**Background**

Police and army disposal teams need a remotely driven tracked robot with an arm, a gripper and a camera head. It goes to a suspect object so that nobody has to. Our customer equips these teams and delivers the robot in its response vehicles, with its own battery packs and payloads.

**Goals**

- Drive at 7 km/h on level ground.
- Climb building stairs of 35° with 180 mm risers, up to 15 s a flight.
- Lift 4.5 kg straight ahead at full reach on level ground. Reach from the arm's base to the middle of the grip: at least 1.15 m.
- Raise the main camera to 1.7 m above the ground.
- Slew the arm, pan the camera and roll the gripper without end stops.
- Stop and keep hold of the load if power or radio fails.
- Work for 2 h of mixed duty on one charge.

**Constraints**

- Stowed size: 1000 × 570 × 460 mm, flexible aerials aside.
- Mass with packs: 27 kg. It is lifted by one handle, rated for 290 N.
- Power: two of the customer's sealed packs, each 166 × 88 × 62 mm, 1.4 kg, 25.2 V and 200 Wh.
- Payloads: three of the customer's 60 × 16 mm sockets in a row, 84 mm apart, each 24 V and 5 A.
- Weather: rain on the whole robot. The chassis must also stay dry inside under 2.5 m of water.
- Volume: 400 a year.
- Build cost: under €25,000 each.
- Maker: a machining shop with a small team of fitters. The tooling budget covers at most eight moulds.

**Design reasoning**

## What stairs and reach ask for

My mass build-up, an estimate, is chassis 11.8 + packs 2.8 + tracks 3.2 + flippers 3.5 + arm, turret and head 8.6 = 29.9 kg. That is over the limit, so the loads use it.

- **Stairs:** with belt friction of 0.2, 293 N × (sin 35° + 0.2 cos 35°) = 216 N. Half of that at 78.7 mm radius is 8.5 N m per track.
- **Lift:** the grip reaches 527 + 595 + 182 = 1304 mm. The load asks 44.1 N × 1.304 m = 58 N m of the shoulder, and the arm itself about 45, so 103 N m.

## Layout: fold short, stand tall

| Question | Chosen | Alternative | Why it loses |
|---|---|---|---|
| First step | Front flippers, 274 mm between axes | Plain tracks | The belt is 178 mm high and meets a 180 mm riser face on |
| Flipper drive | One motor and a cross shaft | A motor each | A second motor, gear and clutch, against the cost aim |
| Arm | Three links, gripper and head at opposite ends of the third | Two links | 1.7 m of camera height needs 753 mm links. The elbow then folds 160 mm behind the tracks, and the camera sits beside the gripper |
| Packs | Inside the belt loops | In the hull | 88 mm is too tall for an 80 mm hull; laid flat, two take 41% of its floor |
| Belt support | Fixed rails | Road wheels | Only about 23 mm of height is left under the pack straps |

The three sockets span 228 mm, which sets a hull of 240. Plates, main belts and flipper belts outside it make 513 mm.

## One wheel for two belts

Each track motor drives a hollow hub through a 2:1 roller chain. One drive wheel, 96.5 mm wide, turns both the main belt and the inner part of the flipper belt. The flipper shaft passes through the hub.

The belts are natural rubber on aramid cords, with a PTFE-treated nylon facing that slides on the rails. The idler's axle moves in slots to tension the main belt.

## Flippers as a brace

Empty, the robot tips at about 30 N m over the front axle, so a full lift needs the flipper tips on the ground ahead. At the tipping point they carry (29.9 + 4.5) × 9.81 = 337 N at 0.269 m, or 91 N m.

The drive is a toothed belt and a 100:1 strain wave gear. A dry clutch protects it: 6 faces × 0.3 × 3300 N × 23 mm = 137 N m. That lies between the drive's peak of 127 and the gear's 157, but only 8% above the first, and the friction of 0.3 is assumed. So each clutch's slip torque must be measured and set; shims for that aren't in the model yet.

## Torque, axis by axis

| Axis | Needed, N m | Rated / peak, N m |
|---|---|---|
| Track | 8.5 | 4.4 / 12 |
| Flippers | 91 | 31 / 127 |
| Turret, 48 N m sideways on a 10° slope | 8 | 28 / 45 |
| Shoulder | 103 | 64 / 120 |
| Elbow 1 | about 55 | 51 / 70 |
| Elbow 2, payload alone | 8 | 13 / 28 |
| Roll, load 50 mm off axis | 2.2 | 4 / 6 |
| Fingers, 37 N at 100 mm | 3.7 | 4 / 8 |
| Head tilt | about 1 | 1.7 / 2.4 |
| Head pan | under 1 | 4 / 6 |

Shoulder and elbows share one layout in three sizes: a frameless motor, a strain wave gear, one crossed roller bearing and a spring-applied brake. Elbow 1's gear would be too small for the shoulder, as it peaks at 70 N m. At its 7 A limit the shoulder motor gives 0.66 × 7/3.9 × 160 × 0.69 = 131 N m, so the gear sets the limit.

Link 1 is a 50 × 1.5 mm tube. In plain tube the lift causes 103,000/2,690 = 38 MPa.

## Pieces a machining shop can make

| Pieces | Material | Process | What it asks of the shape |
|---|---|---|---|
| Hull, side plates | 7075-T6 | Milled | Rounded pockets, thin skins between ribs |
| Deck, gripper housing, tilt box, head case | 6061-T6 | Milled | Main pocket open to one side |
| Joint spindles, hubs | 7075-T6 | Turned or milled, then finished | Seats on one axis |
| Link tubes | 6061-T6 | Sawn | Bonded and pinned over spigots |
| Flipper plates | 7075-T6 | Laser, fitted holes milled | Flat |
| Straps, sheet lids | 5052-H32 | Laser, straps bent | One thickness each |
| Gears, rack | 42CrMo4 | Gears hobbed, rack milled and toothed | Round, flatted or square bores |
| Cross shaft | 42CrMo4 | Ground tube | One diameter of 20 mm |
| Drive wheels, idlers, rails, guides | PA6 | Injection moulded | 0.6° draft |
| Flipper wheels | PA6-GF30 | Injection moulded, seat bored | Seat moulded small |
| Belts | Natural rubber | Compression moulded | Cords and facing laid in first |
| Handle | S355 | Bent tube | One bend radius |

At 400 robots a year a mould pays only where machining would be slow or impossible. That leaves seven: two belts, three wheels, the rail and the guide. Motors, gear sets, bearings, seals, chains, cameras and electronics modules are bought.

## Wires through turning joints

A slip ring in the turret passes power, CAN and video. From there one bus runs along each arm joint's axis and inside the tubes, from driver board to driver board. It is clipped on both sides of each elbow at mid-travel, so 340° of movement twists it only 170° each way.

The head has its own slip ring. Nothing electrical lies beyond the gripper's roll joint, because the grip motor stays behind it and works the fingers by a lead screw. That motor has to follow the roll, or the fingers creep.

## Building and opening it

1. Screw the side plates to the hull, with the rear tube between them; fit the hub cartridges, motors and chains.
2. Lower in the flipper gear, pass the cross shaft through and fit the main board and computer.
3. Build joints and links on the bench, join them into the arm, etch the PTFE of the slip ring's leads where they will lie in its foot, draw them through, fill that cable way with silicone sealant, mount the arm on the deck, plug in the deck's leads and close the hull.
4. Fit packs, rails, wheels and belts, then the flippers with their belts slack, and tension them.
5. Add the handle and calibrate.

The hull opens with the running gear in place, once handle, radio box and six deck screws are off. With the flippers forward, a pack comes out sideways after four strap screws, eased about 5 mm aft to pass the flipper belt's cleats.

## Check against the brief

| Target | Verdict |
|---|---|
| 7 km/h | Met at 24 V: 265 rpm at 78.7 mm is 2.18 m/s, 7.9 km/h. Friction asks 293 N × 0.2 × 78.7 mm / 2 = 2.3 N m per track, of 4.4 rated |
| Stairs | Met on torque, above rating: 8.5 of 12 N m. Heating over 15 s, grip and balance to be tested |
| 4.5 kg at full reach, at least 1.15 m | Met on torque at 1.30 m, above rating: 103 of 120 N m at the shoulder, at about 5°/s with the flipper tips down. The arm motors' heating, balance and the fingers' grip to be tested |
| Camera at 1.7 m | Met: tilt axis at 1.92 m |
| Endless slew, pan and roll | Met: none of the three has a stop. Slip rings serve turret and head, and no wire crosses the roll joint |
| Holds its load | Shoulder met: 1.2 × 160 = 192 N m against 103. Elbow 1 met: 0.7 × 120 = 84 against about 55. Elbow 2 met: 0.3 × 100 = 30 against the payload's 8. Flippers met: the brake holds 0.4 × 64/15 × 100 = 171, the clutch 137, against 91. Tracks, turret and fingers: to be tested. Stopping isn't shown: when power fails the brakes close without a ramp, and what that shock does to gears and balance has to be worked out, then tested. Roll met: without a brake an off-centre load could turn it and loosen the fingers, so its motor has a power-off one that holds 1.8 N m at the pinion, and 1.8 × 42/18 = 4.2 against 2.2 |
| 2 h | To be tested; 400 Wh allows 200 W on average |
| Stowed size | Met: 894 × 513 × 413 mm |
| 27 kg | Missed: about 29.9 kg. A lighter chassis tips sooner, so I ask the customer: may the packs be carried apart, and the rest weigh up to 28 kg? After eight strap screws that leaves 27.1 kg to lift; the first robot must be weighed |
| Handle, 290 N | Tube met: at 29.9 kg the robot weighs 293 N, just over the rating, which in step comes to 290 × 29.9/27 = 321 N. So the handle is rated for 325 N, and 325 N × 102 mm / 275 mm³ = 121 MPa in S355. Foot and side plate to be tested |
| Packs and sockets | Met: pack seats of 166.3 × 88.3 mm, and three 60 × 16 mm sockets 84 mm apart, each on the 24 V supply with its own 5 A fuse |
| Rain; chassis under 2.5 m | Rain to be tested. Chassis to be tested: a flooded arm would let water in through the turret, so sealant fills the cable way, 14 mm wide and 12 mm long. The water presses on it with 24.5 kPa × 154 mm² = 3.8 N, or 7 kPa on the 528 mm² that it sticks to, and silicone bears about 1,000. Silicone doesn't stick to bare PTFE, so the leads' insulation is etched there. The test must also show whether water creeps along the insulation or the wires' strands. The chassis's other seals are to be tested too |
| 400 a year | Machining and hand assembly are planned for it; capacity to be tested |
| Eight moulds | Met: seven |
| €25,000 | Not costed; parts and hours must be priced before release. One flipper drive, one joint layout and few moulds serve it |

The trade-offs, with what they leave open:

- **Tipping:** flippers of 246 mm would leave only about 6 N m in hand at the full lift. Each 10 mm adds 337 N × 10 mm = 3.4 N m, and as much to their drive's load, so at 274 mm about 15 N m are left. The controller must still know the flipper angle and the slope, and a tipping test has to show whether the length is enough.
- **Water:** the finger journals have no seals, so the arm must not be submerged. Yet 2.5 m of water over the chassis covers even the raised arm, so the cable way from the turret column down to the slip ring is filled with sealant to keep the hull dry. It has to be cut out to change the slip ring. The flooded arm stays open: I ask the customer whether it may be lost. If not, the finger journals need seals, which the model lacks.
- **Clutch:** 0.1 mm of wear takes about 7% off its slip torque, which leaves 127 N m, no more than the drive's peak. A wear limit and a way to reset it are still to be settled.
- **Flippers:** both always stand at the same angle.

The model that follows is still over the mass limit. The customer's answers on that and on the flooded arm hold up its release, and so do the tipping test, the clutch's setting, the stopping shock and the costing.

design.py (build123d, millimetres) builds the pieces and their assembly, and ends with product, the parts list, where each made piece names the folder of its shop programs. Its other words: bodies: what moves as one, the first standing still; joins: how the copies of a body hold; joints: a tree, each at 0 in the pose drawn; couples: gears, screws, belts and cables; order: each copy with the way it comes from, and how far; show: about six seconds of the product at work; yearly: how many are made in a year; spec: the ratings, loads, sizes and flows of such a product; drives: what moves each axis; tools: tool points with their payload; harnesses: wires and cables with their ends, holds and runs, cut to length. Part 1 of 7:

FILE: design.py
"""Tracked bomb disposal robot: skid-steered chassis, two flippers, three-link arm, gripper and pan-tilt camera head."""

import math
from collections import defaultdict, namedtuple

from build123d import *


Bearing = namedtuple("Bearing", "name bore outside width grams")
Spur = namedtuple("Spur", "module teeth width")
Belt = namedtuple("Belt", "near_r far_r length width teeth cleats rib shift")


def polar(r, angle):
    return (r * math.cos(math.radians(angle)), r * math.sin(math.radians(angle)))


def ring(pcd, count, start=0):
    return [polar(pcd / 2, start + 360 * k / count) for k in range(count)]


def span(size, middle=0):
    return (middle - size / 2, middle + size / 2)


def inset(ends, by):
    return (ends[0] + by, ends[1] - by)


def moved(points, by):
    return [(u + by[0], v + by[1]) for u, v in points]


# Fasteners and fits
CLEAR = {2: 2.4, 2.5: 2.9, 3: 3.4, 4: 4.5, 5: 5.5, 6: 6.6}  # ISO 273 clearance holes
SINK = {3: 6.8, 4: 9.1, 5: 11.3}  # countersinks for ISO 10642
EDGE, LEAD_IN = 0.3, 0.8  # chamfer on turned edges; a lead-in widens a milled seat by this much
SLIP, BOND, TIGHT = 0.04, 0.1, 0.012  # on the diameter: play of a pilot and of a bonded spigot, and the press of an m5 journal
SEAL_GAP = 0.7  # on the diameter beside a rotary O-ring, so that only the rubber touches
NIP = 0.15  # a seat is this much shorter than the ring that is clamped on it
# Seats of bearings, seals and bushes are drawn nominal; those called pressed are k5 shafts and M7 bores
BACKLASH = 0.08
DRAFT = 0.6

# Track gear. Chassis pieces have their origin on the front axle; x is to the robot's left, y aft.
AXLE_Z, WHEELBASE = 89, 508
BELT_X, BELT_W, BELT_T, CLEATS, CLEAT_T = 165, 76, 3, 36, 6
TOOTH_R, BELT_TEETH, WHEEL_GROOVES, GROOVE_R = 2.6, 110, 36, 3.2
RIB_W, FLIPPER_RIB = 8, (4.4, 5.5)
FACING_T, CORD_T, CORD_MARGIN, CORD_LAND = 0.5, 0.8, 3, 7  # a band of cords lies behind the facing on each side of the guide rib
CORD_DEPTH = FACING_T + CORD_T / 2  # a belt bends about its cords, so teeth and grooves have their pitch there
BELT_PITCH = 2 * WHEELBASE / (BELT_TEETH - WHEEL_GROOVES)
WHEEL_R = round(WHEEL_GROOVES * BELT_PITCH / math.tau - CORD_DEPTH, 2)
CLEAT_H = AXLE_Z - WHEEL_R - BELT_T
RIM_T, SPOKES, SPOKE_T, SPOKE_SWEEP, SPOKE_R = 3, 18, 2.4, 20, 34
DRIVE_WHEEL_X, IDLER_X = (131, 227.5), (139, 202)
WHEEL_BORE, WHEEL_PILOT, WHEEL_PCD, WHEEL_WEB, WHEEL_RING_T = 51, 34, 42, 4, 3
HUB_FLANGE_D, HUB_FLANGE_X = 50, (156, 163)
RAIL_Y, RAIL_Z, RAIL_H, RAIL_W, RAIL_CELLS = (67, 441), -64, 22, 50, 17
RAIL_SCREWS = range(-176, 177, 44)
RAIL_FLOAT = 3  # the middle screw locates a rail; the others lie in slots, as the nylon shrinks and swells

# Flippers
FLIPPER_L, FLIPPER_ANGLE, FLIPPER_X, FLIPPER_W, FLIPPER_TEETH, FLIPPER_CLEATS = 273.8, 32, 231.5, 50, 65, 21
FLIPPER_R, TIP_R, TIP_HALF, TIP_RECESS = WHEEL_R - 0.5, 25.8, 23.5, 5  # the belt is a whole number of pitches of the drive wheel's drafted end
FLIPPER_PLATE_T, FLIPPER_PCD, FLIPPER_PILOT = 5, 41, 33
FLIPPER_HUB_X, HUB_LIP_D, FLIPPER_WHEEL_X = (198, 250), 15, (235.5, 256.5)
WHEEL_CLIP = (44.5, 1.75)  # DIN 472 for the flipper wheel's bearing
ECCENTRIC_D, ECCENTRIC_AT, TIP_FLANGE, TIP_BEARINGS_Z = 20, polar(3.5, 130), (29, 2), (5, 12.5)  # from 5.7 of slack to 1.2 of take-up
GUIDE_L, GUIDE_H, GUIDE_W, GUIDE_CELLS, GUIDE_AT, GUIDE_SCREWS = 176, 16, 18, 8, 145, (-55, 55)
SHAFT_D, SHAFT_BORE, SHAFT_HALF, SHAFT_TAPPED, SHAFT_CONE, CAP_STUD = 20, 10, 248, 16, (17.6, 4.5), (-15, -2)
SHAFT_PLUG_X, SHAFT_PLUG_L = 216, 10  # plugs shut the bore, which is open to the hull at the clutch pins
KEY_W, KEY_L, KEY_X, KEY_DEPTH, KEYWAY = 6, 32, 216, 3.5, 2.8  # DIN 6885 A

# Hull, side plates and deck
HULL_X, HULL_Y, HULL_Z = 120, (-58, 253), (-48, 32)
HULL_WALL, POST_W, POST_L, POCKET_R = 3, 18, 9, 8.5
FLOOR = HULL_Z[0] + HULL_WALL
HULL_SCREWS = [(y, z) for y in (-61, 256) for z in (-26, -2, 24)]
NOSE_SCREWS, NOSE_TOP, NOSE_T, NOSE_LIP = [(x, z) for x in (-111, 111) for z in (9, -13)], 27, 2, 30
NOSE_LINE = [(-NOSE_T / 2, NOSE_TOP), *((y, HULL_Z[0] - 2 * NOSE_T) for y in (-NOSE_T / 2, NOSE_LIP))]
PLATE_T, PLATE_R, PLATE_SKIN = 6, 74, 1.8
PLATE_X = HULL_X + PLATE_T
FOAM_T, FOAM_GAP, GASKET_T, GASKET_GAP, SEAL_WASHER_T = 3, 2, 1, 0.7, 1  # deck and lid gaskets, free and squeezed
DECK_Z, DECK_EDGE, DECK_TOP, DECK_BOSS, DECK_CEILING = HULL_Z[1] + FOAM_GAP, 44, 53, 57, 41
DECK_FLAT_X, DECK_FLAT_Y, DECK_SLOPE_END, DECK_CONE_R, DECK_BLEND = 68, (-18, 163), 203, (38, 68), 30
DECK_HALF, DECK_SCREW_X, DECK_SCREW_Y, DECK_SEAT_D = HULL_X - 0.5, 113.5, (-12, 82, 244), 7
DECK_SCREWS = [(side * DECK_SCREW_X, y) for side in (-1, 1) for y in DECK_SCREW_Y]
DOWEL, DECK_DOWELS = (4, 12), [(side * DECK_SCREW_X, DECK_SCREW_Y[1] - 8) for side in (-1, 1)]
DOWEL_TIGHT, DOWEL_FREE = DOWEL[0] - 0.02, DOWEL[0] + 0.02  # reamed
PORTS, PORT_L, PORT_W, PORT_H, PORT_SCREWS = [(x, 229) for x in (-84, 0, 84)], 60, 16, 4, ((-24, 0), (24, 0))
SIDE_PORT, PORT_MOUTH = (278, 6), (32, 8, 1.5)
DRIVE_CAMERA, DRIVE_CAMERA_D, DRIVE_CAMERA_Z = (-61, -38), 25, 39
PACK_Y, PACK_Z, PACK_T, PACK_SOCKET, SOCKET_D = (84, 250), (-34, 54), 62, (205, 10), 20
PACK_SEAT, PACK_PLAY, PACK_PLUG, PACK_PAD = 3, 0.15, (14, 6.5), (22, 76)  # a pack lies in a seat of the side plate, pressed home by foam under its straps
STRAP_Y, STRAP_W, STRAP_T, STRAP_FOOT = (104, 230), 24, 1.5, 18
STRAP_SCREWS = (PACK_Z[0] - 12, PACK_Z[1] + 12)
STRAP_HALF = moved([(STRAP_FOOT, 0), (1, 0), (1, PACK_T - PACK_SEAT + FOAM_GAP)], ((PACK_Z[1] - PACK_Z[0]) / 2, STRAP_T / 2))
STRAP_LINE = [(-u, v) for u, v in STRAP_HALF] + STRAP_HALF[::-1]
REAR_TUBE_D, REAR_TUBE_WALL, PLUG_L, PLUG_PCD, REAR_TUBE_HOLES = 50, 2, 12, 34, (12.5, 10)
SENSOR_L, SENSOR_PLAY, SENSOR_CORD_X = 40, 0.6, -40  # the aerial's stem draws the sensor up against the tube
SADDLE_W, SADDLE_T, AERIAL_SEAL = 22, 2, (12.7, 18, 1.5)  # the satellite aerial's flat seat and its bonded seal
AXLE_SCREWS, AXLE_FLANGE_D, AXLE_FLANGE_T, IDLER_HUB_X = [(y, z) for y in (-16, 16) for z in (-27, 27)], 74, 6, (142, 196)
AXLE_END, AXLE_TRAVEL = IDLER_HUB_X[1] + 0.1, (-6, 3)  # forward to fit the belt, aft to tension it
TENSION_Y, TENSION_SCREWS, TENSION_T = 458, (-10, 10), 8
AERIAL_X, AERIAL_Y, AERIAL_Z, AERIAL_SCREWS = 112.5, (597, 577), (10, 26), ((548, 18), (562, 18))
RADIO_X, RADIO_Y, RADIO_Z, RADIO_SCREWS = (45, 112), (264, 427), (5, 74), ((304, 30), (404, 30))
HANDLE_D, HANDLE_WALL, HANDLE_BEND, HANDLE_PIN_D, HANDLE_PIN_Z, GRIP_D, GRIP_L = 16, 2, 32, 4, 8, 26, 100
HANDLE_PATH = [(108, 66, 50), (108, 66, 96), (163, 66, 142), (163, 202, 142)]
HANDLE_FOOT_Y, HANDLE_FOOT_Z, HANDLE_SCREWS = (43, 122), (50, 72), [(y, 63) for y in (50, 81, 93, 115)]
HANDLE_FOOT_T = 10.3  # under the heads of its screws, which are reached from above the deck
GLANDS, POWER_SWITCH, SWITCH_PANEL, PANEL_HOLE, CORD_D = ((-90, 8), (0, 8), (90, -10)), (-30, 12), 2, 12.2, 2.5
BUS_D, CLIP_Z, CORD_CLIPS = 3, 3, ((384, -38), (470, -38), (545, -38))

# Track drives
HUB_BEARING = Bearing("6806", 30, 42, 7, 24)
IDLER_BEARING = Bearing("6903", 17, 30, 7, 17)
TIP_BEARING = Bearing("6901", 12, 24, 6, 10)
HOLDER_D, HOLDER_X, HOLDER_PCD, HOLDER_FLANGE, HOLDER_SEAL_X = 48, (116, 150), 59, (72, 4.5), 118.3
HUB_BEARINGS_X, DRIVE_HUB_X, HUB_FLAT = (116, 136), (99, 170), 1.5
SEAL_LAND, SEAL_SLEEVE_L, HUB_SEAL_W = 35, 13, 4  # the hub's seal runs on a hardened sleeve, which is also the outer bearing's shoulder
CHAIN_PITCH, CHAIN_X, CHAIN_TEETH, CHAIN_LINKS = 6.35, 105, (28, 14), {1: 58, -1: 72}  # ISO 04C
SPROCKET_X = 103
WHEEL_SEAT, ROLLER_SEAT = HUB_BEARING.outside - 0.12, TIP_BEARING.outside - 0.08  # press fits in glass-filled nylon and in acetal
MOTOR_Z, MOTOR_PILOT, MOTOR_PCD, TRACK_MOTOR_X = -22, 22, 34, 92
BRACKET_T, BRACKET_W, BRACKET_FEET = 8, 42, (-17, 17)
FOOT_TRAVEL, FLIPPER_TRAVEL = (-3, 3), (-3, 1)  # the brackets slide aft to tension the two chains and the timing belt
MOTOR_PAD_Z, FOOT_T, FOOT_Y, FOOT_L, WASHER_M4 = -37, 7, (21, 51), 32, (4.3, 9, 0.8)  # a track motor's foot lies beside its gear head, on a pad of the hull
FOOT_SCREWS, FOOT_THREAD = [(x, y) for x in (-26, -7) for y in (28, 43)], 8.5
MOTOR_REST = (20, 20, 6)

# Flipper drive
Wave = namedtuple("Wave", "size ratio outside width pcd screws thread pitch cup boss bore boss_pcd boss_screws boss_thread shaft average peak grams")
FLIPPER_WAVE = Wave(25, 100, 85, 10, 75, 12, 4, 63.5, 22, 40, 24, 32, 12, 4, 25, 108, 157, 400)
CUP_BOSS_T, GENERATOR_HUB = 4, 5
SHIM_T = 0.1  # a diamond friction shim under each flexspline lets its screws carry the peak torque
INPUT_BEARING, OUTPUT_BEARING = Bearing("6805", 25, 37, 7, 21), Bearing("RAU4005", 40, 51, 5, 27)
SPLINE_X, BULKHEAD_T, BULKHEAD_WEB, BULKHEAD_R, BULKHEAD_Z = 60, 15, 7, 44.5, -40
BULKHEAD_FEET, BULKHEAD_DOWELS = [(x, y) for x in (2.5, 11) for y in (-33, 33)], [(7, y) for y in (-39.5, 39.5)]
HOUSING_D, HOUSING_FLANGE_T, OUTPUT_BEARING_X, OUTPUT_RETAINER_T, OUTPUT_PCD = (66, 69), 9, 30, 2, 60
PULLEY_X, PULLEY_W, PULLEY_TEETH, PULLEY_PITCH, PULLEY_CENTRES, FLIPPER_MOTOR_X = 86, 11, (64, 15), 3, 73.5, 76
# Three linings give six faces on steel. With 3.3 kN on them (3.3 MPa) and a friction of 0.3 the clutch slips at 137 N m; 0.1 mm of wear takes off 7 per cent.
CLUTCH_D, CLUTCH_PCD, CLUTCH_WALL, CLUTCH_DEPTH, CLUTCH_LUG, CLUTCH_SEAL = 64, 59, 13, 12, 10, (26, 4)
LININGS, LINING_D, LINING_T, LINING_CORE_T, CLUTCH_PLATE_T, PRESSURE_T, SPRING_CAP_T = 3, (39, 53), 1.2, 0.7, 1, 2, 2
CLUTCH_STACK, CLUTCH_SCREWS = LININGS * (LINING_T + CLUTCH_PLATE_T), ring(CLUTCH_PCD, 6)
CLUTCH_SPLINE, CLUTCH_HUB_D, CLUTCH_HUB_L, CLUTCH_FLOAT = Spur(1.25, 24, 6.8), 25, 40, 0.3
DISC_SPRING_D, DISC_SPRING_T, DISC_SPRING_FREE, DISC_SPRING_FITTED = (25.4, 50), 2, 3.4, 2.75
CLUTCH_PIN_X, CLUTCH_PIN_L, ANGLE_RING_X = (2, -9), 30, -75
ANGLE_RING_D, ANGLE_GAP = 36, 0.8  # the air gap lets the shaft sag and the floor give under the reader

# Electronics in the hull
MAIN_BOARD, MAIN_BOARD_AT, MAIN_BOARD_HOLES, BOARD_T = (208, 64), (0, 216, -40), [(x, y) for x in (-99, -25, 99) for y in (-27, 27)] + [(40, 11)], 1.6
BOSS_HOLE, BOSS_THREAD = 6, 5.2  # depths in the main board's bosses, under which the floor stays shut
HEAT_PAD, HEAT_PAD_T, HEAT_PAD_GAP = ((-19, 75), (196, 208)), 2.5, 2  # leads the heat of the bridges into the floor
ARM_BOARD, ARM_BOARD_HOLES, SPACER_L = (48, 38), ((-21, 0), (21, 0)), 4
DRIVER_PAD, DRIVER_PAD_AT = (14, 12, 5), (-11.5, 2)  # leads the heat of a joint board's driver into its case
COMPUTER, COMPUTER_AT, COMPUTER_SCREWS = (70, 60, 22), (-64, 54), ((-28, -24), (28, 24))

# Turret. Its pieces have their origin where the shoulder axis crosses the turret axis.
TURRET_Y, SHOULDER_Z = 5, 194
TURRET_BEARING = Bearing("Turret", 40, 65, 10, 150)
TURRET_GEAR, TURRET_PINION, TURRET_PINION_ANGLE = Spur(1.25, 76, 8.5), Spur(1.25, 19, 8.5), 130
TURRET_GEAR_Z, TURRET_WEB, TURRET_DISH, TOLERANCE_RING = 35.5, 2, (56, 86), (48, 50, 5)
TURRET_READER, TURRET_MAGNET = (19, 3), (12, 20, 2.5)
TURRET_DISC_D, TURRET_DISC_T, TURRET_DISC_SCREW, TURRET_LAND, SLIP_RING_D = 72, 5, (-27, -11), 56, 22
TURRET_BOLTS, PILOT_L = [(x, y) for x in (-8, 8) for y in (-13, 13)], 1.8
RETAINER_D, RETAINER_PCD, RETAINER_T = (58, 84), 74, 3
WORM_PLATE_Z, WORM_PLATE_T, WORM_POSTS, READER_LEAD = 29, 4, ((-68, 38), (-7, 66), (-68, 88)), (-7.5, 0)
WORM_SCREWS, WORM_SHAFT, WORM_PILOT, WORM_CAN = [(x, y) for x in (-17, 17) for y in (-15, 39)], 10, 16, (38, 107, -13)
COLUMN_X, COLUMN_HALF, COLUMN_FOOT, COLUMN_BORE = (-15, 16), 35, (29, -42), 64
COLUMN_SCREWS = ((-26, 26), (26, 26), (-24, -29), (24, -29))
TURRET_CASE_X, TURRET_CASE_Y, TURRET_CASE_Z = (28, 96), (-23, 41), (-24, 15)
TURRET_NECK, TURRET_NECK_PCD, TURRET_EYES, EYE_D = (8, -3), 28, ((52, -4), (79, -4)), 22
TURRET_LID_SCREWS = [(x, y) for x in (31, 93) for y in (-17, 35)]
BEZEL_T, BEZEL_H, BEZEL_LIP = 1, 36, 14
BEZEL_LINE = moved([(0, BEZEL_H), (0, 0), polar(BEZEL_LIP, 210)], (-BEZEL_T / 2, TURRET_CASE_Z[0] + 1))
BEZEL_SCREWS = [(x, z) for x in (40, 65.5, 92) for z in (-17, 9)]
TURRET_BOARD_AT, TURRET_NECK_BORE, CASE_WALL = (62, 17), 19, 5.5

# Arm: (y, z) of each axis in the stowed pose
SHOULDER_AT, ELBOW_1_AT, ELBOW_2_AT, TILT_Y = (TURRET_Y, SHOULDER_Z), (532, 209), (-60, 265), 545
LINK_X = {1: -60, 2: -119, 3: -68}
TUBE_D, TUBE_WALL, SPIGOT_L, PIN_D, BAND_L = {1: 50, 2: 45, 3: 38}, 1.5, 22, 5, 20
PIN_TIGHT = PIN_D - 0.02  # reamed in the spigots
LID_T, LID_THREAD, WALL = 2, 7, 3

# Arm joints
Motor = namedtuple("Motor", "outside stack ends gap bore torque amps grams")
Brake = namedtuple("Brake", "outside torque grams")
ROTOR_BEARING, ROTOR_BALL_D, TUBE_BEARING = Bearing("6700", 10, 15, 4, 2), 1.5, Bearing("MR117", 7, 11, 3, 0.7)
RING_BOND = 0.02  # on the diameter: room for retaining compound under a rotor's front bearing
WAVE_WASHER_D, WAVE_WASHER_T, WAVE_WASHER_FREE, WAVE_WASHER_FITTED = (12.2, 14.6), 0.2, 1.8, 0.9  # preloads a rotor's bearings through the rear one's sliding outer ring
FLANGE_Z, BELL_Z, BRAKE_Z, ENCODER_Z = (-5.5, -0.5), (-9, -3), -22, -27
RING_THREAD_L, RING_PITCH, RELIEF, NOSE_WALL, CLAMP_T = 5.5, 0.75, 1.5, 6.5, 2.5
BRAKE_PCD, BRAKE_PILOT, CABLE_TUBE_D, CABLE_TUBE_WALL, ROTOR_SHAFT_BORE, ROTOR_FLAT = 25, 16.2, 7, 0.5, 7.5, 0.4
TUBE_DISC_T, COVER_T, COVER_STEP, WIRE_WAY, SEAL_CORD, LEAD_SLEEVE = 1.5, 8.5, 3, 9, 1.5, 4.1
TUBE_BOSS, END_BUSH_D, END_BUSH_L, END_BUSH_LIP = (12, 4), (5.8, 9), 2.5, 1.3
CABLE_TUBE_Z = ENCODER_Z - 1 + END_BUSH_LIP


class ArmJoint:
    """Sizes of one strain wave joint. z runs from the spindle's flange toward the cover, x along the hub's link."""

    def __init__(self, name, link, hub, collar, nose_z, bearing, wave, motor, brake, bell, pilot, flange, pcd, bolts, bevel, outboard=0, nose_wall=NOSE_WALL):
        self.name, self.link, self.hub, self.collar, self.bearing, self.wave, self.motor = name, link, hub, collar, bearing, wave, motor
        self.nose_z, self.brake, self.bell, self.pilot, self.flange, self.bevel = nose_z, brake, bell, pilot, flange, bevel
        self.bolts = [polar(pcd / 2, angle) for angle in bolts]
        self.spline_screws = ring(wave.pcd, wave.screws, 180 / wave.screws)
        self.cover_screws = self.spline_screws[1::3 if wave.screws > 6 else 2]
        self.disc_screws = [at for at in self.spline_screws if at not in self.cover_screws]
        self.clamp_screws = ring(bearing.bore - 6, 8, 22.5)
        self.land = max(motor.outside + 6, bearing.bore + 3)
        self.seal = self.land + SEAL_GAP
        self.thread = max(bearing.outside + 1, self.land + 5)
        self.throat = self.thread - 0.8
        self.thread_z = collar + RING_THREAD_L
        self.clamp_z = nose_z - CLAMP_T - 0.5
        self.bearing_z = self.clamp_z - bearing.width
        self.spline_z = nose_z + wave.cup
        self.top_z = self.spline_z + wave.width
        self.rim_z = self.top_z + TUBE_DISC_T
        self.tube_z = self.top_z - TUBE_D[link] / 2 + outboard
        self.way_z = self.tube_z - max(outboard, 0)
        self.front_z = nose_z - nose_wall - ROTOR_BEARING.width
        self.stack_z = self.front_z - motor.ends - 0.6 - motor.stack
        self.seal_z = collar + RELIEF
        self.wire_x = wave.outside / 2 + 7
        self.neck = self.wire_x + WIRE_WAY + WALL
        self.lead = polar(pilot / 2 - 3.6, 0)


# Each joint turns on one preloaded crossed roller bearing; these bear tilting moments of 130, 95 and 60 N m.
SHOULDER_BEARING, ELBOW_1_BEARING, ELBOW_2_BEARING = Bearing("RAU6005", 60, 71, 5, 38), Bearing("RAU5005", 50, 61, 5, 32), OUTPUT_BEARING
SHOULDER = ArmJoint("Shoulder", link=1, hub=80, collar=13, nose_z=35.5, bearing=SHOULDER_BEARING, brake=Brake(48, 1.2, 135),
                    bell="Shoulder", pilot=50, flange=68, pcd=58, bolts=range(18, 360, 36), bevel=5, nose_wall=4.5,
                    wave=Wave(20, 160, 70, 7.5, 62, 12, 3, 50.8, 21.5, 32, 16, 24, 8, 5, 10, 64, 120, 260), motor=Motor(50, 22, 3.2, 35, 26, 0.66, 3.9, 210))
ELBOW_1 = ArmJoint("Elbow 1", link=2, hub=66, collar=14, nose_z=34.5, bearing=ELBOW_1_BEARING, brake=Brake(38, 0.7, 85),
                   bell="Shoulder", pilot=50, flange=66, pcd=58, bolts=[22.5 + 45 * k for k in range(8)], bevel=2, outboard=7,
                   wave=Wave(17, 120, 60, 6.5, 54, 12, 3, 43.2, 21.5, 27, 14, 20.5, 8, 4, 10, 51, 70, 150), motor=Motor(50, 18, 3.2, 35, 26, 0.54, 3.6, 180))
ELBOW_2 = ArmJoint("Elbow 2", link=2, hub=60, collar=4, nose_z=25.5, bearing=ELBOW_2_BEARING, brake=Brake(30, 0.3, 50),
                   bell="Elbow", pilot=40, flange=60, pcd=52, bolts=[22.5 - 45 * k for k in range(6)], bevel=4, outboard=-1,
                   wave=Wave(14, 100, 50, 6, 44, 6, 3, 35.6, 18.5, 23, 13, 18, 8, 3, 10, 14, 36, 90), motor=Motor(45, 10, 3, 29, 20, 0.17, 1.4, 100))
ARM_JOINTS = (SHOULDER, ELBOW_1, ELBOW_2)
ELBOW_CASE_R, ELBOW_CASE_H, ELBOW_CASE_L, ELBOW_ROOM, ELBOW_BOARD_X = 35, 52, 96, 42, 64
ELBOW_TUBE_Z = LINK_X[2] + ELBOW_1.tube_z - LINK_X[1]
ELBOW_CASE_Z = (ENCODER_Z - 17, ELBOW_TUBE_Z + TUBE_D[1] / 2)
ELBOW_LID_SCREWS = [(x, side * y) for x, y in (polar(32.3, 135), polar(32.3, 90), (29, 23.3), (61, 23.3), (93, 21)) for side in (-1, 1)] + [(-32.3, 0)]

# Gripper housing, origin on the elbow 2 axis in the robot's middle plane
WRIST_X, WRIST_Y, WRIST_Z, WRIST_WALL, WRIST_R = (-87, -15), (-31, 80), (-24.5, 40), 4, 5
WRIST_SCREWS = [(x, z) for x in (-82, -20) for z in (-19.5, 35)]
WRIST_LID_SCREWS = [(y, z) for y in (-17, 14, 45, 76) for z in (-22, 37.5)]
WRIST_BOARD_AT = (51, 8)
POD_X, POD_Y, POD_W, POD_H, POD_L, POD_SCREWS = -51, (45, -24), 46, 22, 22, ((-27, 11), (27, 11))
POD_WIRE_Y, POD_WIRE_D, POD_BUSH_L = 15, 9, 3.8
HATCH_Y, HATCH_W = (-8, 68), 61
HATCH_SCREWS = [(POD_X + x, 2) for x, _ in POD_SCREWS]

# Wrist and fingers: z runs forward along the roll axis from the elbow
ROLL_AT, ROLL_ANGLE = (-45, 10), 5
ROLL_BEARING = Bearing("Roll", 25, 41, 8, 50)
ROLL_GEAR, SMALL_PINION, ROLL_PINION_ANGLE = Spur(0.8, 42, 6), Spur(0.8, 18, 6), -50
WRIST_PLATE_Z, WRIST_COVER_Z, WRIST_BOSS_Z, WRIST_BOSS_D, ROLL_LAND = (31, 34), 45, 54, 52, 34
WRIST_BEVEL, WRIST_NOTCH = 2, 4
ROLL_SEAL_Z = 2.1  # from the bearing to the middle of the O-ring
WRIST_DOWELS = ((-27, 0), (27, 0))  # set the motors' plate to the roll bearing
INDEX_R, INDEX_SENSOR, INDEX_MAGNET, INDEX_GAP = 13.5, (4, 5), 2, 1  # a Hall switch and a magnet mark the zero of roll and pan
ROLL_GEAR_Z, ROLL_BEARING_Z, PALM_PILOT, PALM_BOLTS = 36, 42.5, 10, [(x, y) for x in (-9, 9) for y in (-4, 4)]
GEARMOTOR_D, GEARMOTOR_L, GEARMOTOR_SHAFT, GEARMOTOR_PILOT, GEARMOTOR_PCD, SHAFT_FLAT = 22, 54, 6, 8, 17, 0.5
PALM_Z, PALM_HALF, PALM_H, PALM_ROOM, PALM_SCREWS = (58, 106), 34, 11, 7, ((-29, 66), (29, 66))
PALM_SHOULDER, PALM_STEP = 13, 1.5
PIVOT_X, PIVOT_Z, PIVOT_D, SQUARE = 15.5, 82, 11, 6
PIN_SQUARE = SQUARE - SLIP  # a finger's pin is ground to slide into the broached squares
FINGER_PINION, RACK_Z, LEAD_SCREW, LEAD = Spur(1, 20, 13.6), (-4.7, 20.4), 5, 0.8
RACK_LINE = PIVOT_X - FINGER_PINION.module * FINGER_PINION.teeth / 2
FORK_H, FORK_T, FORK_DEPTH, ROOT_L, BLADE_X, BLADE_H, BLADE_SCREW = 15, 13, 26.5, 62, (44, 146), 15, 52
PAD_X, PAD_D, TIP_L = (77, 88.5, 100, 111.5, 123), 11, 15
SMALL_DOWEL, PALM_DOWELS, BLADE_DOWEL = (2.5, 8), ((-10, 18), (10, 18)), (59, 0)
SMALL_DOWEL_TIGHT = SMALL_DOWEL[0] - 0.02  # reamed
DOWEL_SLOT = (3.5, SMALL_DOWEL[0] + 0.02)  # one dowel locates the palm's lid or the wrist plate, the other clocks it in a slot

# Tilt box and head, origin where the tilt and pan axes cross
TILT_BOX_Y, TILT_STEP_Y, TILT_HALF, TILT_WAIST, TILT_H = (-157, -18), -97, 48, 31, 17
TILT_GEAR, TILT_BEARING, TILT_STUB, PAN_STUB = Spur(0.8, 40, 5), Bearing("6702", 15, 21, 4, 4), 12, 18
TILT_RING = (TILT_STUB, 14, TILT_GEAR.width)
CHEEK_T, CHEEK_R, CHEEK_L, CHEEK_WALL, CHEEK_WIRE = 12, 20, 76, 5, 56
CHEEK_SCREWS, CHEEK_LID_SCREWS = ((-66, -9), (-66, 9)), ((-16, -15.5), (-16, 15.5), (-82, 0))
TILT_LID_SCREWS = [(side * x, y) for x, y in ((13, -153.5), (36.2, -153.5), (36.2, -127), (36.2, -101), (28, -72), (28, -41)) for side in (-1, 1)]
TILT_BOARD_Y = -118
TILT_FACE_SCREWS, BREATHER_AT = [(x, z) for x in (-23.5, 23.5) for z in (-11.5, 11.5)], (25.5, 0)
TILT_PLATE, TILT_PLATE_SCREWS = (44, 10), [(x, -116) for x in (-17, 17)]
BARREL_D, NECK_D, NECK_FOOT, NECK_Z, SMALL_SLIP_RING_D = 30, 26, 16, (7, 34), 12.5
NECK_FLANGE, NECK_FLARE = (48, 4), 2.5
NECK_SCREWS, NECK_TOP, PAN_CLIP_Z, SMALL_SLIP_RING_L = [(x, y) for x in (-18, 18) for y in (-8, 8)], 51.5, 49.3, 26
PAN_BEARING, PAN_BEARING_Z = Bearing("Pan", 20, 36, 8, 40), (35, 43)  # bears a tilting moment of 42 N m
PAN_BOSS_D, PAN_LIP_D, PAN_RETAINER_T, PAN_SCREWS, PAN_GEAR_Z = 46, 31, 2, ring(41, 6, 30), 45.5
HEAD_X, HEAD_Y, HEAD_Z, HEAD_WALL, HEAD_FRONT = (-58, 21), (-50, 45), (42, 123), 2.5, 6
PAN_BRACKET_Z, PAN_FEET = (53, 56), ((-21, 22), (-21, 32))
LENS_AT, LENS_WINDOW, FACE_WINDOW, GLASS_T, FRAME_T = (-3, 89), (32, 36), (64, 68), 1.5, 4
FACE_AT = (sum(HEAD_X) / 2, sum(HEAD_Z) / 2)
FRAME_SCREWS = [(a * 21, b * 37.8) for a in (-1, 1) for b in (-1, 1)] + [(a * 36.6, b * 21) for a in (-1, 1) for b in (-1, 1)]
LAMP_SCREWS = ((-14, -28), (24, -28))
HOOD_X, HOOD_Y, HOOD_H = (-63, 28), (-58, 45), 24
HOOD_SCREWS = [(x, y) for x in inset(HEAD_X, 3.2) for y in inset(HEAD_Y, 6.5)]
HOOD_END_SCREWS = ((-52, 7), (-52, 17))
SIDE_COVER_T, SIDE_COVER_Y, SIDE_COVER_Z = 25, HEAD_Y, (45, 121)
SIDE_COVER_SCREWS, ZOOM_SCREWS = [(y, z) for y in inset(HEAD_Y, 4) for z in (54, 110)], ((-30, 89), (-5, 89))
SEAM_SCREWS, SIDE_CAP, LOWER_CAP, HEAD_CAP = [(5, z) for z in (49, 83, 117)], (-28, 106), (-25, 12.5), (22, 6, 5)

CUT = Mode.SUBTRACT
RISING, HANGING = (Align.CENTER, Align.CENTER, Align.MIN), (Align.CENTER, Align.CENTER, Align.MAX)
CENTRE = [(0, 0)]


# Features that many pieces share. Each works in the builder that is open.

def pad(sketch, start, end, plane=Plane.XY, mode=Mode.ADD, taper=0):
    """Extrudes a sketch between two offsets of a plane."""
    extrude(plane.offset(start) * sketch, abs(end - start), dir=plane.z_dir * (end - start), taper=taper, mode=mode)


def rectangle(u, v, radius=0):
    with BuildSketch() as sketch:
        with Locations((sum(u) / 2, sum(v) / 2)):
            Rectangle(abs(u[1] - u[0]), abs(v[1] - v[0]))
        if radius:
            fillet(sketch.vertices(), radius)
    return sketch.sketch


def discs(points, d):
    with BuildSketch() as sketch:
        with Locations(*points):
            Circle(d / 2)
    return sketch.sketch


def outline(points, radius=0):
    turning = sum(a[0] * b[1] - a[1] * b[0] for a, b in zip(points, [*points[1:], points[0]]))
    with BuildSketch() as sketch:
        Polygon(*(points if turning > 0 else points[::-1]), align=None)
        if radius:
            fillet(sketch.vertices(), radius)
    return sketch.sketch


def slot(length, width, at=(0, 0), angle=0):
    with BuildSketch() as sketch:
        with Locations(at):
            SlotOverall(length, width, rotation=angle)
    return sketch.sketch


def travel_slots(points, d, travel, angle=0):
    """Slots that let screws of clearance d move between two offsets."""
    return Sketch() + [slot(d + travel[1] - travel[0], d, at, angle) for at in moved(points, polar(sum(travel) / 2, angle))]


def holes(plane, points, d, depth, sink=0):
    """Holes from a plane, against its normal (along it if the depth is negative), with a 90 degree countersink."""
    with Locations(*[plane.location * Location((*point, 0), (180 * (depth < 0), 0, 0)) for point in points]):
        Cylinder(d / 2, abs(depth), align=HANGING, mode=CUT)
        if sink:
            Cone(d / 2, sink / 2, (sink - d) / 2, align=HANGING, mode=CUT)


def turned(start, outside, inside=(), edge=EDGE):
    """Revolves steps of (diameter, end) about z, and chamfers their outer corners."""
    def steps(sizes):
        sizes = [step for k, step in enumerate(sizes, 1) if k == len(sizes) or step[0] != sizes[k][0]]
        ends = [start, *(end for _, end in sizes)]
        return [(d / 2, z) for k, (d, _) in enumerate(sizes) for z in ends[k:k + 2]]

    corners = [Vector(p) for p in steps(outside) + steps(inside or [(0, outside[-1][1])])[::-1]]
    points = []
    for a, b, c in zip(corners[-1:] + corners, corners, corners[1:] + corners[:1]):
        if edge and b.X and (b - a).cross(c - b).Z > 0 and min((b - a).length, (c - b).length) > 2.4 * edge:
            points += [b + (a - b).normalized() * edge, b + (c - b).normalized() * edge]
        else:
            points.append(b)
    revolve(Plane.XZ * outline([(p.X, p.Y) for p in points]), Axis.Z)


def flat(d, depth, start, end):
    """A flat on the +x side of a shaft."""
    pad(rectangle((d / 2 - depth, d), span(d)), start, end, mode=CUT)


def flatted(d, depth):
    return discs(CENTRE, d) - rectangle((d / 2 - depth, d), span(d))


def spur_outline(gear):
    """Involute teeth, 20 degrees, with a tooth on +x."""
    pitch = gear.module * gear.teeth / 2
    base, root, tip = pitch * math.cos(math.radians(20)), pitch - 1.25 * gear.module, pitch + gear.module

    def half(r):
        unrolled = [math.tan(a) - a for a in (math.radians(20), math.acos(min(base / r, 1)))]
        return math.degrees((math.pi * gear.module / 2 - BACKLASH) / (2 * pitch) + unrolled[0] - unrolled[1])

    flank = [max(base, root), (max(base, root) + tip) / 2, tip]
    with BuildSketch() as sketch:
        with BuildLine():
            for k in range(gear.teeth):
                at, step = 360 * k / gear.teeth, 360 / gear.teeth
                for side in (-1, 1):
                    ThreePointArc(*[polar(r, at + side * half(r)) for r in flank])
                    if base > root:
                        Line(polar(root, at + side * half(root)), polar(base, at + side * half(root)))
                ThreePointArc(*[polar(tip, at + side * half(tip)) for side in (-1, 0, 1)])
                ThreePointArc(polar(root, at + half(root)), polar(root, at + step / 2), polar(root, at + step - half(root)))
        make_face()
    return sketch.sketch


def centres(a, b):
    return a.module * (a.teeth + b.teeth) / 2


def loop(r1, r2, length):
    """The outline of a belt round two wheels, the second at +x."""
    lean = math.degrees(math.asin((r1 - r2) / length))
    a, b = polar(r1, 90 - lean), moved([polar(r2, 90 - lean)], (length, 0))[0]
    with BuildSketch() as sketch:
        with BuildLine():
            ThreePointArc(a, (-r1, 0), (a[0], -a[1]))
            Line((a[0], -a[1]), (b[0], -b[1]))
            ThreePointArc((b[0], -b[1]), (length + r2, 0), b)
            Line(b, a)
        make_face()
    return sketch.sketch


def along_loop(r1, r2, length, count, shift=0):
    """Even places round such a loop from the first wheel's far side, each with x pointing outward."""
    lean = math.asin((r1 - r2) / length)
    first, run, second = r1 * (math.pi / 2 + lean), length * math.cos(lean), r2 * (math.pi / 2 - lean)
    places = []
    for k in range(count):
        s = math.remainder(2 * (first + run + second) * k / count + shift, 2 * (first + run + second))
        side, s = math.copysign(1, s), abs(s)
        if s <= first + run:
            angle, ahead = math.pi - min(s, first) / r1, max(s - first, 0)
            x, y = r1 * math.cos(angle) + ahead * math.cos(lean), r1 * math.sin(angle) - ahead * math.sin(lean)
        else:
            angle = (first + run + second - s) / r2
            x, y = length + r2 * math.cos(angle), r2 * math.sin(angle)
        places.append(Location((x, side * y, 0), (0, 0, side * math.degrees(angle))))
    return places


def chain_radius(teeth):
    return CHAIN_PITCH / 2 / math.sin(math.pi / teeth)


def chain_centres(links):
    free, step = links - sum(CHAIN_TEETH) / 2, (CHAIN_TEETH[0] - CHAIN_TEETH[1]) / (2 * math.pi)
    return CHAIN_PITCH / 4 * (free + math.sqrt(free ** 2 - 8 * step ** 2))


def motor_y(distance):
    return math.sqrt(distance ** 2 - MOTOR_Z ** 2)


MOTOR_SEATS = [(side, TRACK_MOTOR_X, motor_y(chain_centres(links))) for side, links in CHAIN_LINKS.items()] + [(1, FLIPPER_MOTOR_X, motor_y(PULLEY_CENTRES))]
MOTOR_PADS = [((side * (x - FOOT_L), side * x), [y + side * v for v in inset(FOOT_Y, 1)]) for side, x, y in MOTOR_SEATS[:2]]
TRACK_FEET = [[(side * (x + u), y + side * v) for u, v in FOOT_SCREWS] for side, x, y in MOTOR_SEATS[:2]]
FLIPPER_FEET = [(FLIPPER_MOTOR_X + BRACKET_T / 2, MOTOR_SEATS[2][2] + foot) for foot in BRACKET_FEET]
BULKHEAD_X = SPLINE_X + FLIPPER_WAVE.width
BULKHEAD_PAD_X, BULKHEAD_PAD_Y = (BULKHEAD_X - 5, BULKHEAD_X + BULKHEAD_T + 3), 26
BULKHEAD_SCREWS, BULKHEAD_PINS = (moved(points, (BULKHEAD_X, 0)) for points in (BULKHEAD_FEET, BULKHEAD_DOWELS))
READER_SCREWS = [(ANGLE_RING_X, y) for y in (-9, 9)]
TURRET_PINION_AT = moved([polar(centres(TURRET_GEAR, TURRET_PINION), TURRET_PINION_ANGLE)], (0, TURRET_Y))[0]
ROLL_PINION_AT = polar(centres(ROLL_GEAR, SMALL_PINION), ROLL_PINION_ANGLE)
PAN_PINION_AT = (0, centres(ROLL_GEAR, SMALL_PINION))
TILT_MOTOR_Y = -centres(TILT_GEAR, TILT_GEAR)
MAIN_BELT = Belt(WHEEL_R, WHEEL_R, WHEELBASE, BELT_W, BELT_TEETH, CLEATS, (RIB_W - 2, TOOTH_R), 0)
FLIPPER_BELT = Belt(FLIPPER_R, TIP_R, FLIPPER_L, FLIPPER_W, FLIPPER_TEETH, FLIPPER_CLEATS, FLIPPER_RIB, -(FLIPPER_R + CORD_DEPTH) * math.radians(FLIPPER_ANGLE))
FLIPPER_LEAN = math.degrees(math.asin((FLIPPER_R - TIP_R) / FLIPPER_L))
GUIDE_PLACES = [Rot(0, 0, -side * FLIPPER_LEAN) * Pos(GUIDE_AT, side * (FLIPPER_R - TOOTH_R - 0.3 - GUIDE_H / 2)) for side in (1, -1)]
GUIDE_HOLES = [tuple((place * Pos(x, 0)).position)[:2] for place in GUIDE_PLACES for x in GUIDE_SCREWS]
TUBE_L = {1: math.dist(SHOULDER_AT, ELBOW_1_AT) - SHOULDER.neck - ELBOW_CASE_L,
          2: math.dist(ELBOW_1_AT, ELBOW_2_AT) - ELBOW_1.neck - ELBOW_2.neck,
          3: TILT_Y + TILT_BOX_Y[0] - ELBOW_2_AT[0] - WRIST_Y[1]}


# Chassis

def hull_opening():
    return rectangle(inset(span(2 * HULL_X), HULL_WALL), inset(HULL_Y, HULL_WALL), POCKET_R)


def hull_pocket():
    """The opening with its three ribs on each side, which carry the deck."""
    wall, rib, (front, back) = HULL_X - HULL_WALL, DECK_SCREW_X - DECK_SEAT_D / 2, inset(HULL_Y, HULL_WALL)
    half, (first, second, last) = [(wall, front)], DECK_SCREW_Y
    for start, end in ((first - 6, first + 6), (DECK_DOWELS[0][1] - 6, second + 6)):
        half += [(wall, start - wall + rib), (rib, start), (rib, end), (wall, end + wall - rib)]
    half += [(wall, last - 7 - wall + rib), (rib, last - 7), (rib, back)]
    return outline(half + [(-x, y) for x, y in half[::-1]], POCKET_R)


def hull_floor():
    """The lowest level goes round those seats of the board and the flipper gear that stand by a wall."""
    wall, (front, back), (x, y) = HULL_X - HULL_WALL, inset(HULL_Y, HULL_WALL), moved(MAIN_BOARD_HOLES, MAIN_BOARD_AT)[4]
    (near, far), tip, corner, middle, (first, last) = span(8, y), x - 4, back - 2 * POCKET_R - 0.2, MAIN_BOARD_HOLES[2][0], BULKHEAD_PAD_X
    half = [(wall, front), (wall, near), (tip, near), (tip, far), (wall, far), (wall, corner), (x - 5, corner), (x - 5, back)]
    plan = outline([*half, (middle + 14, back), (middle, back - 14), (middle - 14, back), *((-u, v) for u, v in half[::-1]),
                    (first, front), (first, -BULKHEAD_PAD_Y), (last, -BULKHEAD_PAD_Y), (last, front)])
    with BuildSketch() as floor:
        add(plan)
        fillet(floor.vertices().filter_by(lambda v: not math.isclose(abs(v.X), tip)), POCKET_R)
        fillet(floor.vertices().filter_by(lambda v: math.isclose(abs(v.X), tip)), 3.5)
    return floor.sketch & hull_pocket()


def make_hull():
    with BuildPart() as hull:
        pad(rectangle(span(2 * HULL_X), HULL_Y), *HULL_Z)
        for side in (-1, 1):  # corner posts take the side plates and the nose
            pad(rectangle((side * HULL_X, side * (HULL_X - POST_W)), inset(HULL_Y, -POST_L)), *HULL_Z)
        pad(hull_pocket(), BULKHEAD_Z, HULL_Z[1], mode=CUT)
        pad(hull_floor(), FLOOR, BULKHEAD_Z, mode=CUT)
        for (x, y), screws in zip(DECK_DOWELS, (DECK_SCREWS[:3], DECK_SCREWS[3:])):  # the deck's seats set the squeeze of its gasket
            pad(discs(screws[::2], DECK_SEAT_D - 0.2) + travel_slots([(x, 0)], DECK_SEAT_D - 0.2, (y, DECK_SCREW_Y[1]), 90), HULL_Z[1], DECK_Z)
        holes(Plane.XY.offset(DECK_Z), DECK_SCREWS, 4, 9.5)
        holes(Plane.XY.offset(DECK_Z), DECK_DOWELS, DOWEL_TIGHT, 9)
        bosses = moved(MAIN_BOARD_HOLES, MAIN_BOARD_AT)
        pad(discs(bosses, 7), FLOOR, MAIN_BOARD_AT[2])
        holes(Plane.XY.offset(MAIN_BOARD_AT[2]), bosses, 3, BOSS_HOLE)
        pad(rectangle(*HEAT_PAD, 3), FLOOR, MAIN_BOARD_AT[2] - HEAT_PAD_GAP)
        pad(rectangle(BULKHEAD_PAD_X, (BULKHEAD_PAD_Y, BULKHEAD_R), 3), FLOOR, BULKHEAD_Z)
        holes(Plane.XY.offset(BULKHEAD_Z), BULKHEAD_PINS, DOWEL_TIGHT, 6)
        holes(Plane.XY.offset(HULL_Z[0]), [*BULKHEAD_SCREWS, *READER_SCREWS, *moved(COMPUTER_SCREWS, COMPUTER_AT)], CLEAR[4], HULL_Z[0] - BULKHEAD_Z)
        pad(travel_slots(FLIPPER_FEET, CLEAR[4], FLIPPER_TRAVEL, 90), HULL_Z[0], FLOOR, mode=CUT)
        for plan, feet in zip(MOTOR_PADS, TRACK_FEET):
            pad(rectangle(*plan, 3), FLOOR, MOTOR_PAD_Z)
            holes(Plane.XY.offset(MOTOR_PAD_Z), feet, 4, FOOT_THREAD)
        for side in (-1, 1):
            wall = Plane.YZ.offset(side * HULL_X)
            holes(wall, CENTRE, HOLDER_D, side * (HULL_WALL + DECK_SEAT_D), HOLDER_D + LEAD_IN)
            holes(wall, [PACK_SOCKET], SOCKET_D + 0.2, side * HULL_WALL)
            holes(wall, HULL_SCREWS, 4, side * 13)
        holes(Plane.XZ.offset(POST_L - HULL_Y[0]), NOSE_SCREWS, 4, 10.5)
        holes(Plane.XZ.offset(-HULL_Y[1]), [*GLANDS, POWER_SWITCH], PANEL_HOLE, -HULL_WALL)
    return hull.part


def make_deck_gasket():
    with BuildPart() as gasket:
        pad(rectangle(span(2 * HULL_X), HULL_Y) - hull_opening(), 0, FOAM_T)
    return gasket.part

def make_side_plate(side):
    """x runs aft, z outward; the right plate is the left one's mirror image, without the handle's and the radio's holes."""
    aft = (WHEELBASE, 0)
    tapped = [*ring(HOLDER_PCD, 6, 30), *((y, z) for y in STRAP_Y for z in STRAP_SCREWS), *((sum(RAIL_Y) / 2 + y, RAIL_Z) for y in RAIL_SCREWS),
              *((TENSION_Y, z) for z in TENSION_SCREWS), *AERIAL_SCREWS]
    sunk = [*HULL_SCREWS, *moved(ring(PLUG_PCD, 4), aft), *(RADIO_SCREWS if side > 0 else ())]
    with BuildPart() as plate:
        pad(loop(PLATE_R, PLATE_R, WHEELBASE), 0, PLATE_T)
        low, high, rib = -58, 68, 4
        for y0, y1, top in ((42, 78, 51), (111, 190, 51), (311, 397, high)):  # bays with a diagonal rib
            pad(outline([(y0, low + rib), (y1 - rib, top), (y0, top)], 4.5), PLATE_SKIN, PLATE_T, mode=CUT)
            pad(outline([(y0 + rib, low), (y1, low), (y1, top - rib)], 4.5), PLATE_SKIN, PLATE_T, mode=CUT)
        for u, v in (((194, 223), (low, -5)), ((194, 223), (29, high)), ((237, 297), (40, high)), ((237, 297), (low, -38)), ((411, 451), (low, high)), ((122, 190), (57, high)),
                     ((-28, 38), (41, 63)), ((-28, 38), (-63, -41)), ((455, 536), (40, 63)), ((455, 536), (-63, -40))):
            pad(rectangle(u, v, 4.5), PLATE_SKIN, PLATE_T, mode=CUT)
        pad(rectangle(inset(PACK_Y, -PACK_PLAY), inset(PACK_Z, -PACK_PLAY), 4.5), PLATE_T - PACK_SEAT, PLATE_T, mode=CUT)
        face = Plane.XY.offset(PLATE_T)
        holes(face, CENTRE, HOLDER_D, PLATE_T, HOLDER_D + LEAD_IN)
        holes(face, [PACK_SOCKET], SOCKET_D + 4.5, PLATE_T)
        holes(face, tapped, 4, PLATE_T)
        pad(travel_slots(moved(AXLE_SCREWS, aft), CLEAR[5], AXLE_TRAVEL), 0, PLATE_T, mode=CUT)  # the belt is tensioned from the payload bay
        holes(face, moved([(0, u) for u, _ in PORT_SCREWS], SIDE_PORT), 3, PLATE_T)
        holes(face, sunk, CLEAR[4], PLATE_T, SINK[4])
        if side > 0:
            holes(face, HANDLE_SCREWS, 5, PLATE_T)
        else:
            mirror(about=Plane.XZ, mode=Mode.REPLACE)
    return plate.part


def make_deck():
    axis = [(0, TURRET_Y)]
    with BuildPart() as deck:
        pad(rectangle(span(2 * HULL_X), HULL_Y), DECK_Z, DECK_EDGE)
        loft([Plane.XY.offset(DECK_EDGE) * rectangle(span(2 * HULL_X), (HULL_Y[0], DECK_SLOPE_END)),
              Plane.XY.offset(DECK_TOP) * rectangle(span(2 * DECK_FLAT_X), DECK_FLAT_Y)], ruled=True)
        with Locations((0, TURRET_Y, DECK_EDGE)):
            Cone(DECK_CONE_R[1], DECK_CONE_R[0], DECK_BOSS - DECK_EDGE, align=RISING)
        pad(rectangle(span(2 * DECK_HALF), HULL_Y), DECK_Z, DECK_BOSS, mode=Mode.INTERSECT)
        fillet(deck.faces().filter_by(GeomType.CONE).edges().filter_by(lambda e: e.center().Z < DECK_BOSS - 1 and e.center().Y > HULL_Y[0] + 1), DECK_BLEND)
        x, y = DRIVE_CAMERA
        pad(rectangle(span(28, x), (HULL_Y[0] - 10, y + 14), 4.5), DRIVE_CAMERA_Z, DECK_BOSS, mode=CUT)
        holes(Plane.XY.offset(DRIVE_CAMERA_Z), [DRIVE_CAMERA], 12, DRIVE_CAMERA_Z - DECK_Z)
        # The underside is hollowed in three steps
        pad(outline([(-108, -20), (-44, -20), (-44, -50), (108, -50), (108, 212), (-108, 212)], 6.5), DECK_Z, DECK_CEILING, mode=CUT)
        posts, gear_room = discs(WORM_POSTS, 9) + discs(axis, RETAINER_D[1]), discs(axis, 102)
        pad(outline([(-92, -14), (30, -14), (30, -30), (92, -30), (92, 182), (-92, 182)], 6.5) + gear_room - posts, DECK_CEILING, 45.5, mode=CUT)
        pad(discs(axis, RETAINER_D[1] + 1), DECK_CEILING, DECK_CEILING + NIP, mode=CUT)
        pad(rectangle(span(136), (102, 164), 6.5), 45.5, DECK_TOP - WALL, mode=CUT)
        ceiling = Plane.XY.offset(DECK_CEILING)
        holes(ceiling.offset(NIP), axis, TURRET_BEARING.outside, NIP - TURRET_BEARING.width, TURRET_BEARING.outside + LEAD_IN)
        holes(Plane.XY.offset(DECK_BOSS), axis, TURRET_LAND, 6, TURRET_LAND + LEAD_IN)
        holes(ceiling, moved(ring(RETAINER_PCD, 8, 22.5), axis[0]), 3, -9)
        holes(ceiling, WORM_POSTS, 4, -10)
        for port in PORTS:
            pad(slot(36.4, 10.4, port), DECK_Z, DECK_EDGE, mode=CUT)
            holes(Plane.XY.offset(DECK_EDGE), moved(PORT_SCREWS, port), 3, 8)
        holes(Plane.XY.offset(DECK_EDGE), DECK_SCREWS, 10, -WALL)
        holes(Plane.XY.offset(DECK_EDGE), DECK_SCREWS, CLEAR[4], DECK_EDGE - DECK_Z)
        holes(Plane.XY.offset(DECK_Z), DECK_DOWELS, DOWEL[0] + BOND, -6, DOWEL[0] + 1.5)
    return deck.part


def bent_strip(points, t):
    """The section of a sheet along a centre line, with inside bend radii of one thickness."""
    with BuildSketch() as sketch:
        with BuildLine():
            FilletPolyline(*points, radius=1.5 * t)
        trace(line_width=t)
    return sketch.sketch


def make_nose_panel():
    """Its back lies on y = 0; the lip turns in under the hull."""
    with BuildPart() as panel:
        pad(bent_strip(NOSE_LINE, NOSE_T), 0.5 - HULL_X, HULL_X - 0.5, Plane.YZ)
        holes(Plane.XZ.offset(NOSE_T), NOSE_SCREWS, CLEAR[4], NOSE_T)
    return panel.part


def make_pack_strap():
    with BuildPart() as strap:
        pad(bent_strip(STRAP_LINE, STRAP_T), *span(STRAP_W), Plane.YZ)
        holes(Plane.XY.offset(STRAP_T), [(0, z - sum(PACK_Z) / 2) for z in STRAP_SCREWS], 5, STRAP_T)
    return strap.part


def make_rear_tube():
    with BuildPart() as tube:
        turned(-HULL_X, [(REAR_TUBE_D, HULL_X)], [(REAR_TUBE_D - 2 * REAR_TUBE_WALL, HULL_X)], edge=0)
        holes(Plane.XZ.offset(-REAR_TUBE_D / 2), CENTRE, REAR_TUBE_HOLES[0], -6)  # satellite aerial
        holes(Plane.YZ.offset(-REAR_TUBE_D / 2), [(0, SENSOR_CORD_X)], REAR_TUBE_HOLES[1], -6)  # sensor cable
    return tube.part


def make_aerial_saddle():
    """Bonded on the rear tube, whose axis is z."""
    top = REAR_TUBE_D / 2 + SADDLE_T
    with BuildPart() as saddle:
        pad(rectangle(span(SADDLE_W), span(2 * SADDLE_T, REAR_TUBE_D / 2)) - discs(CENTRE, REAR_TUBE_D + SLIP), *span(SADDLE_W))
        holes(Plane.XZ.offset(-top), CENTRE, REAR_TUBE_HOLES[0], -2 * SADDLE_T)
    return saddle.part


def make_tube_plug():
    with BuildPart() as plug:
        turned(0, [(REAR_TUBE_D - 2 * REAR_TUBE_WALL - BOND, PLUG_L)], [(24, PLUG_L)])
        holes(Plane.XY.offset(PLUG_L), ring(PLUG_PCD, 4), 4, PLUG_L)
    return plug.part


def make_aerial_bracket():
    """x runs aft; it is the same either way up."""
    height, width = AERIAL_Z[1] - AERIAL_Z[0], 2 * (HULL_X - AERIAL_X)
    with BuildPart() as bracket:
        pad(rectangle((AERIAL_SCREWS[0][0] - 7 - WHEELBASE, AERIAL_Y[0] + 9 - WHEELBASE), span(height), 3), -width, 0)
        holes(Plane.XY, [(y - WHEELBASE, 0) for y, _ in AERIAL_SCREWS], CLEAR[4], width)
        holes(Plane.XZ.offset(height / 2), [(y - WHEELBASE, -width / 2) for y in AERIAL_Y], 8, height)
    return bracket.part


def make_handle():
    with BuildPart() as handle:
        with BuildLine():
            FilletPolyline(*[Vector(p) - Vector(HANDLE_PATH[0]) for p in HANDLE_PATH], radius=HANDLE_BEND)
        with BuildSketch():
            Circle(HANDLE_D / 2)
            Circle(HANDLE_D / 2 - HANDLE_WALL, mode=CUT)
        sweep()
        holes(Plane.YZ.offset(HANDLE_D / 2), [(0, HANDLE_PIN_Z)], HANDLE_PIN_D, HANDLE_D)
    return handle.part
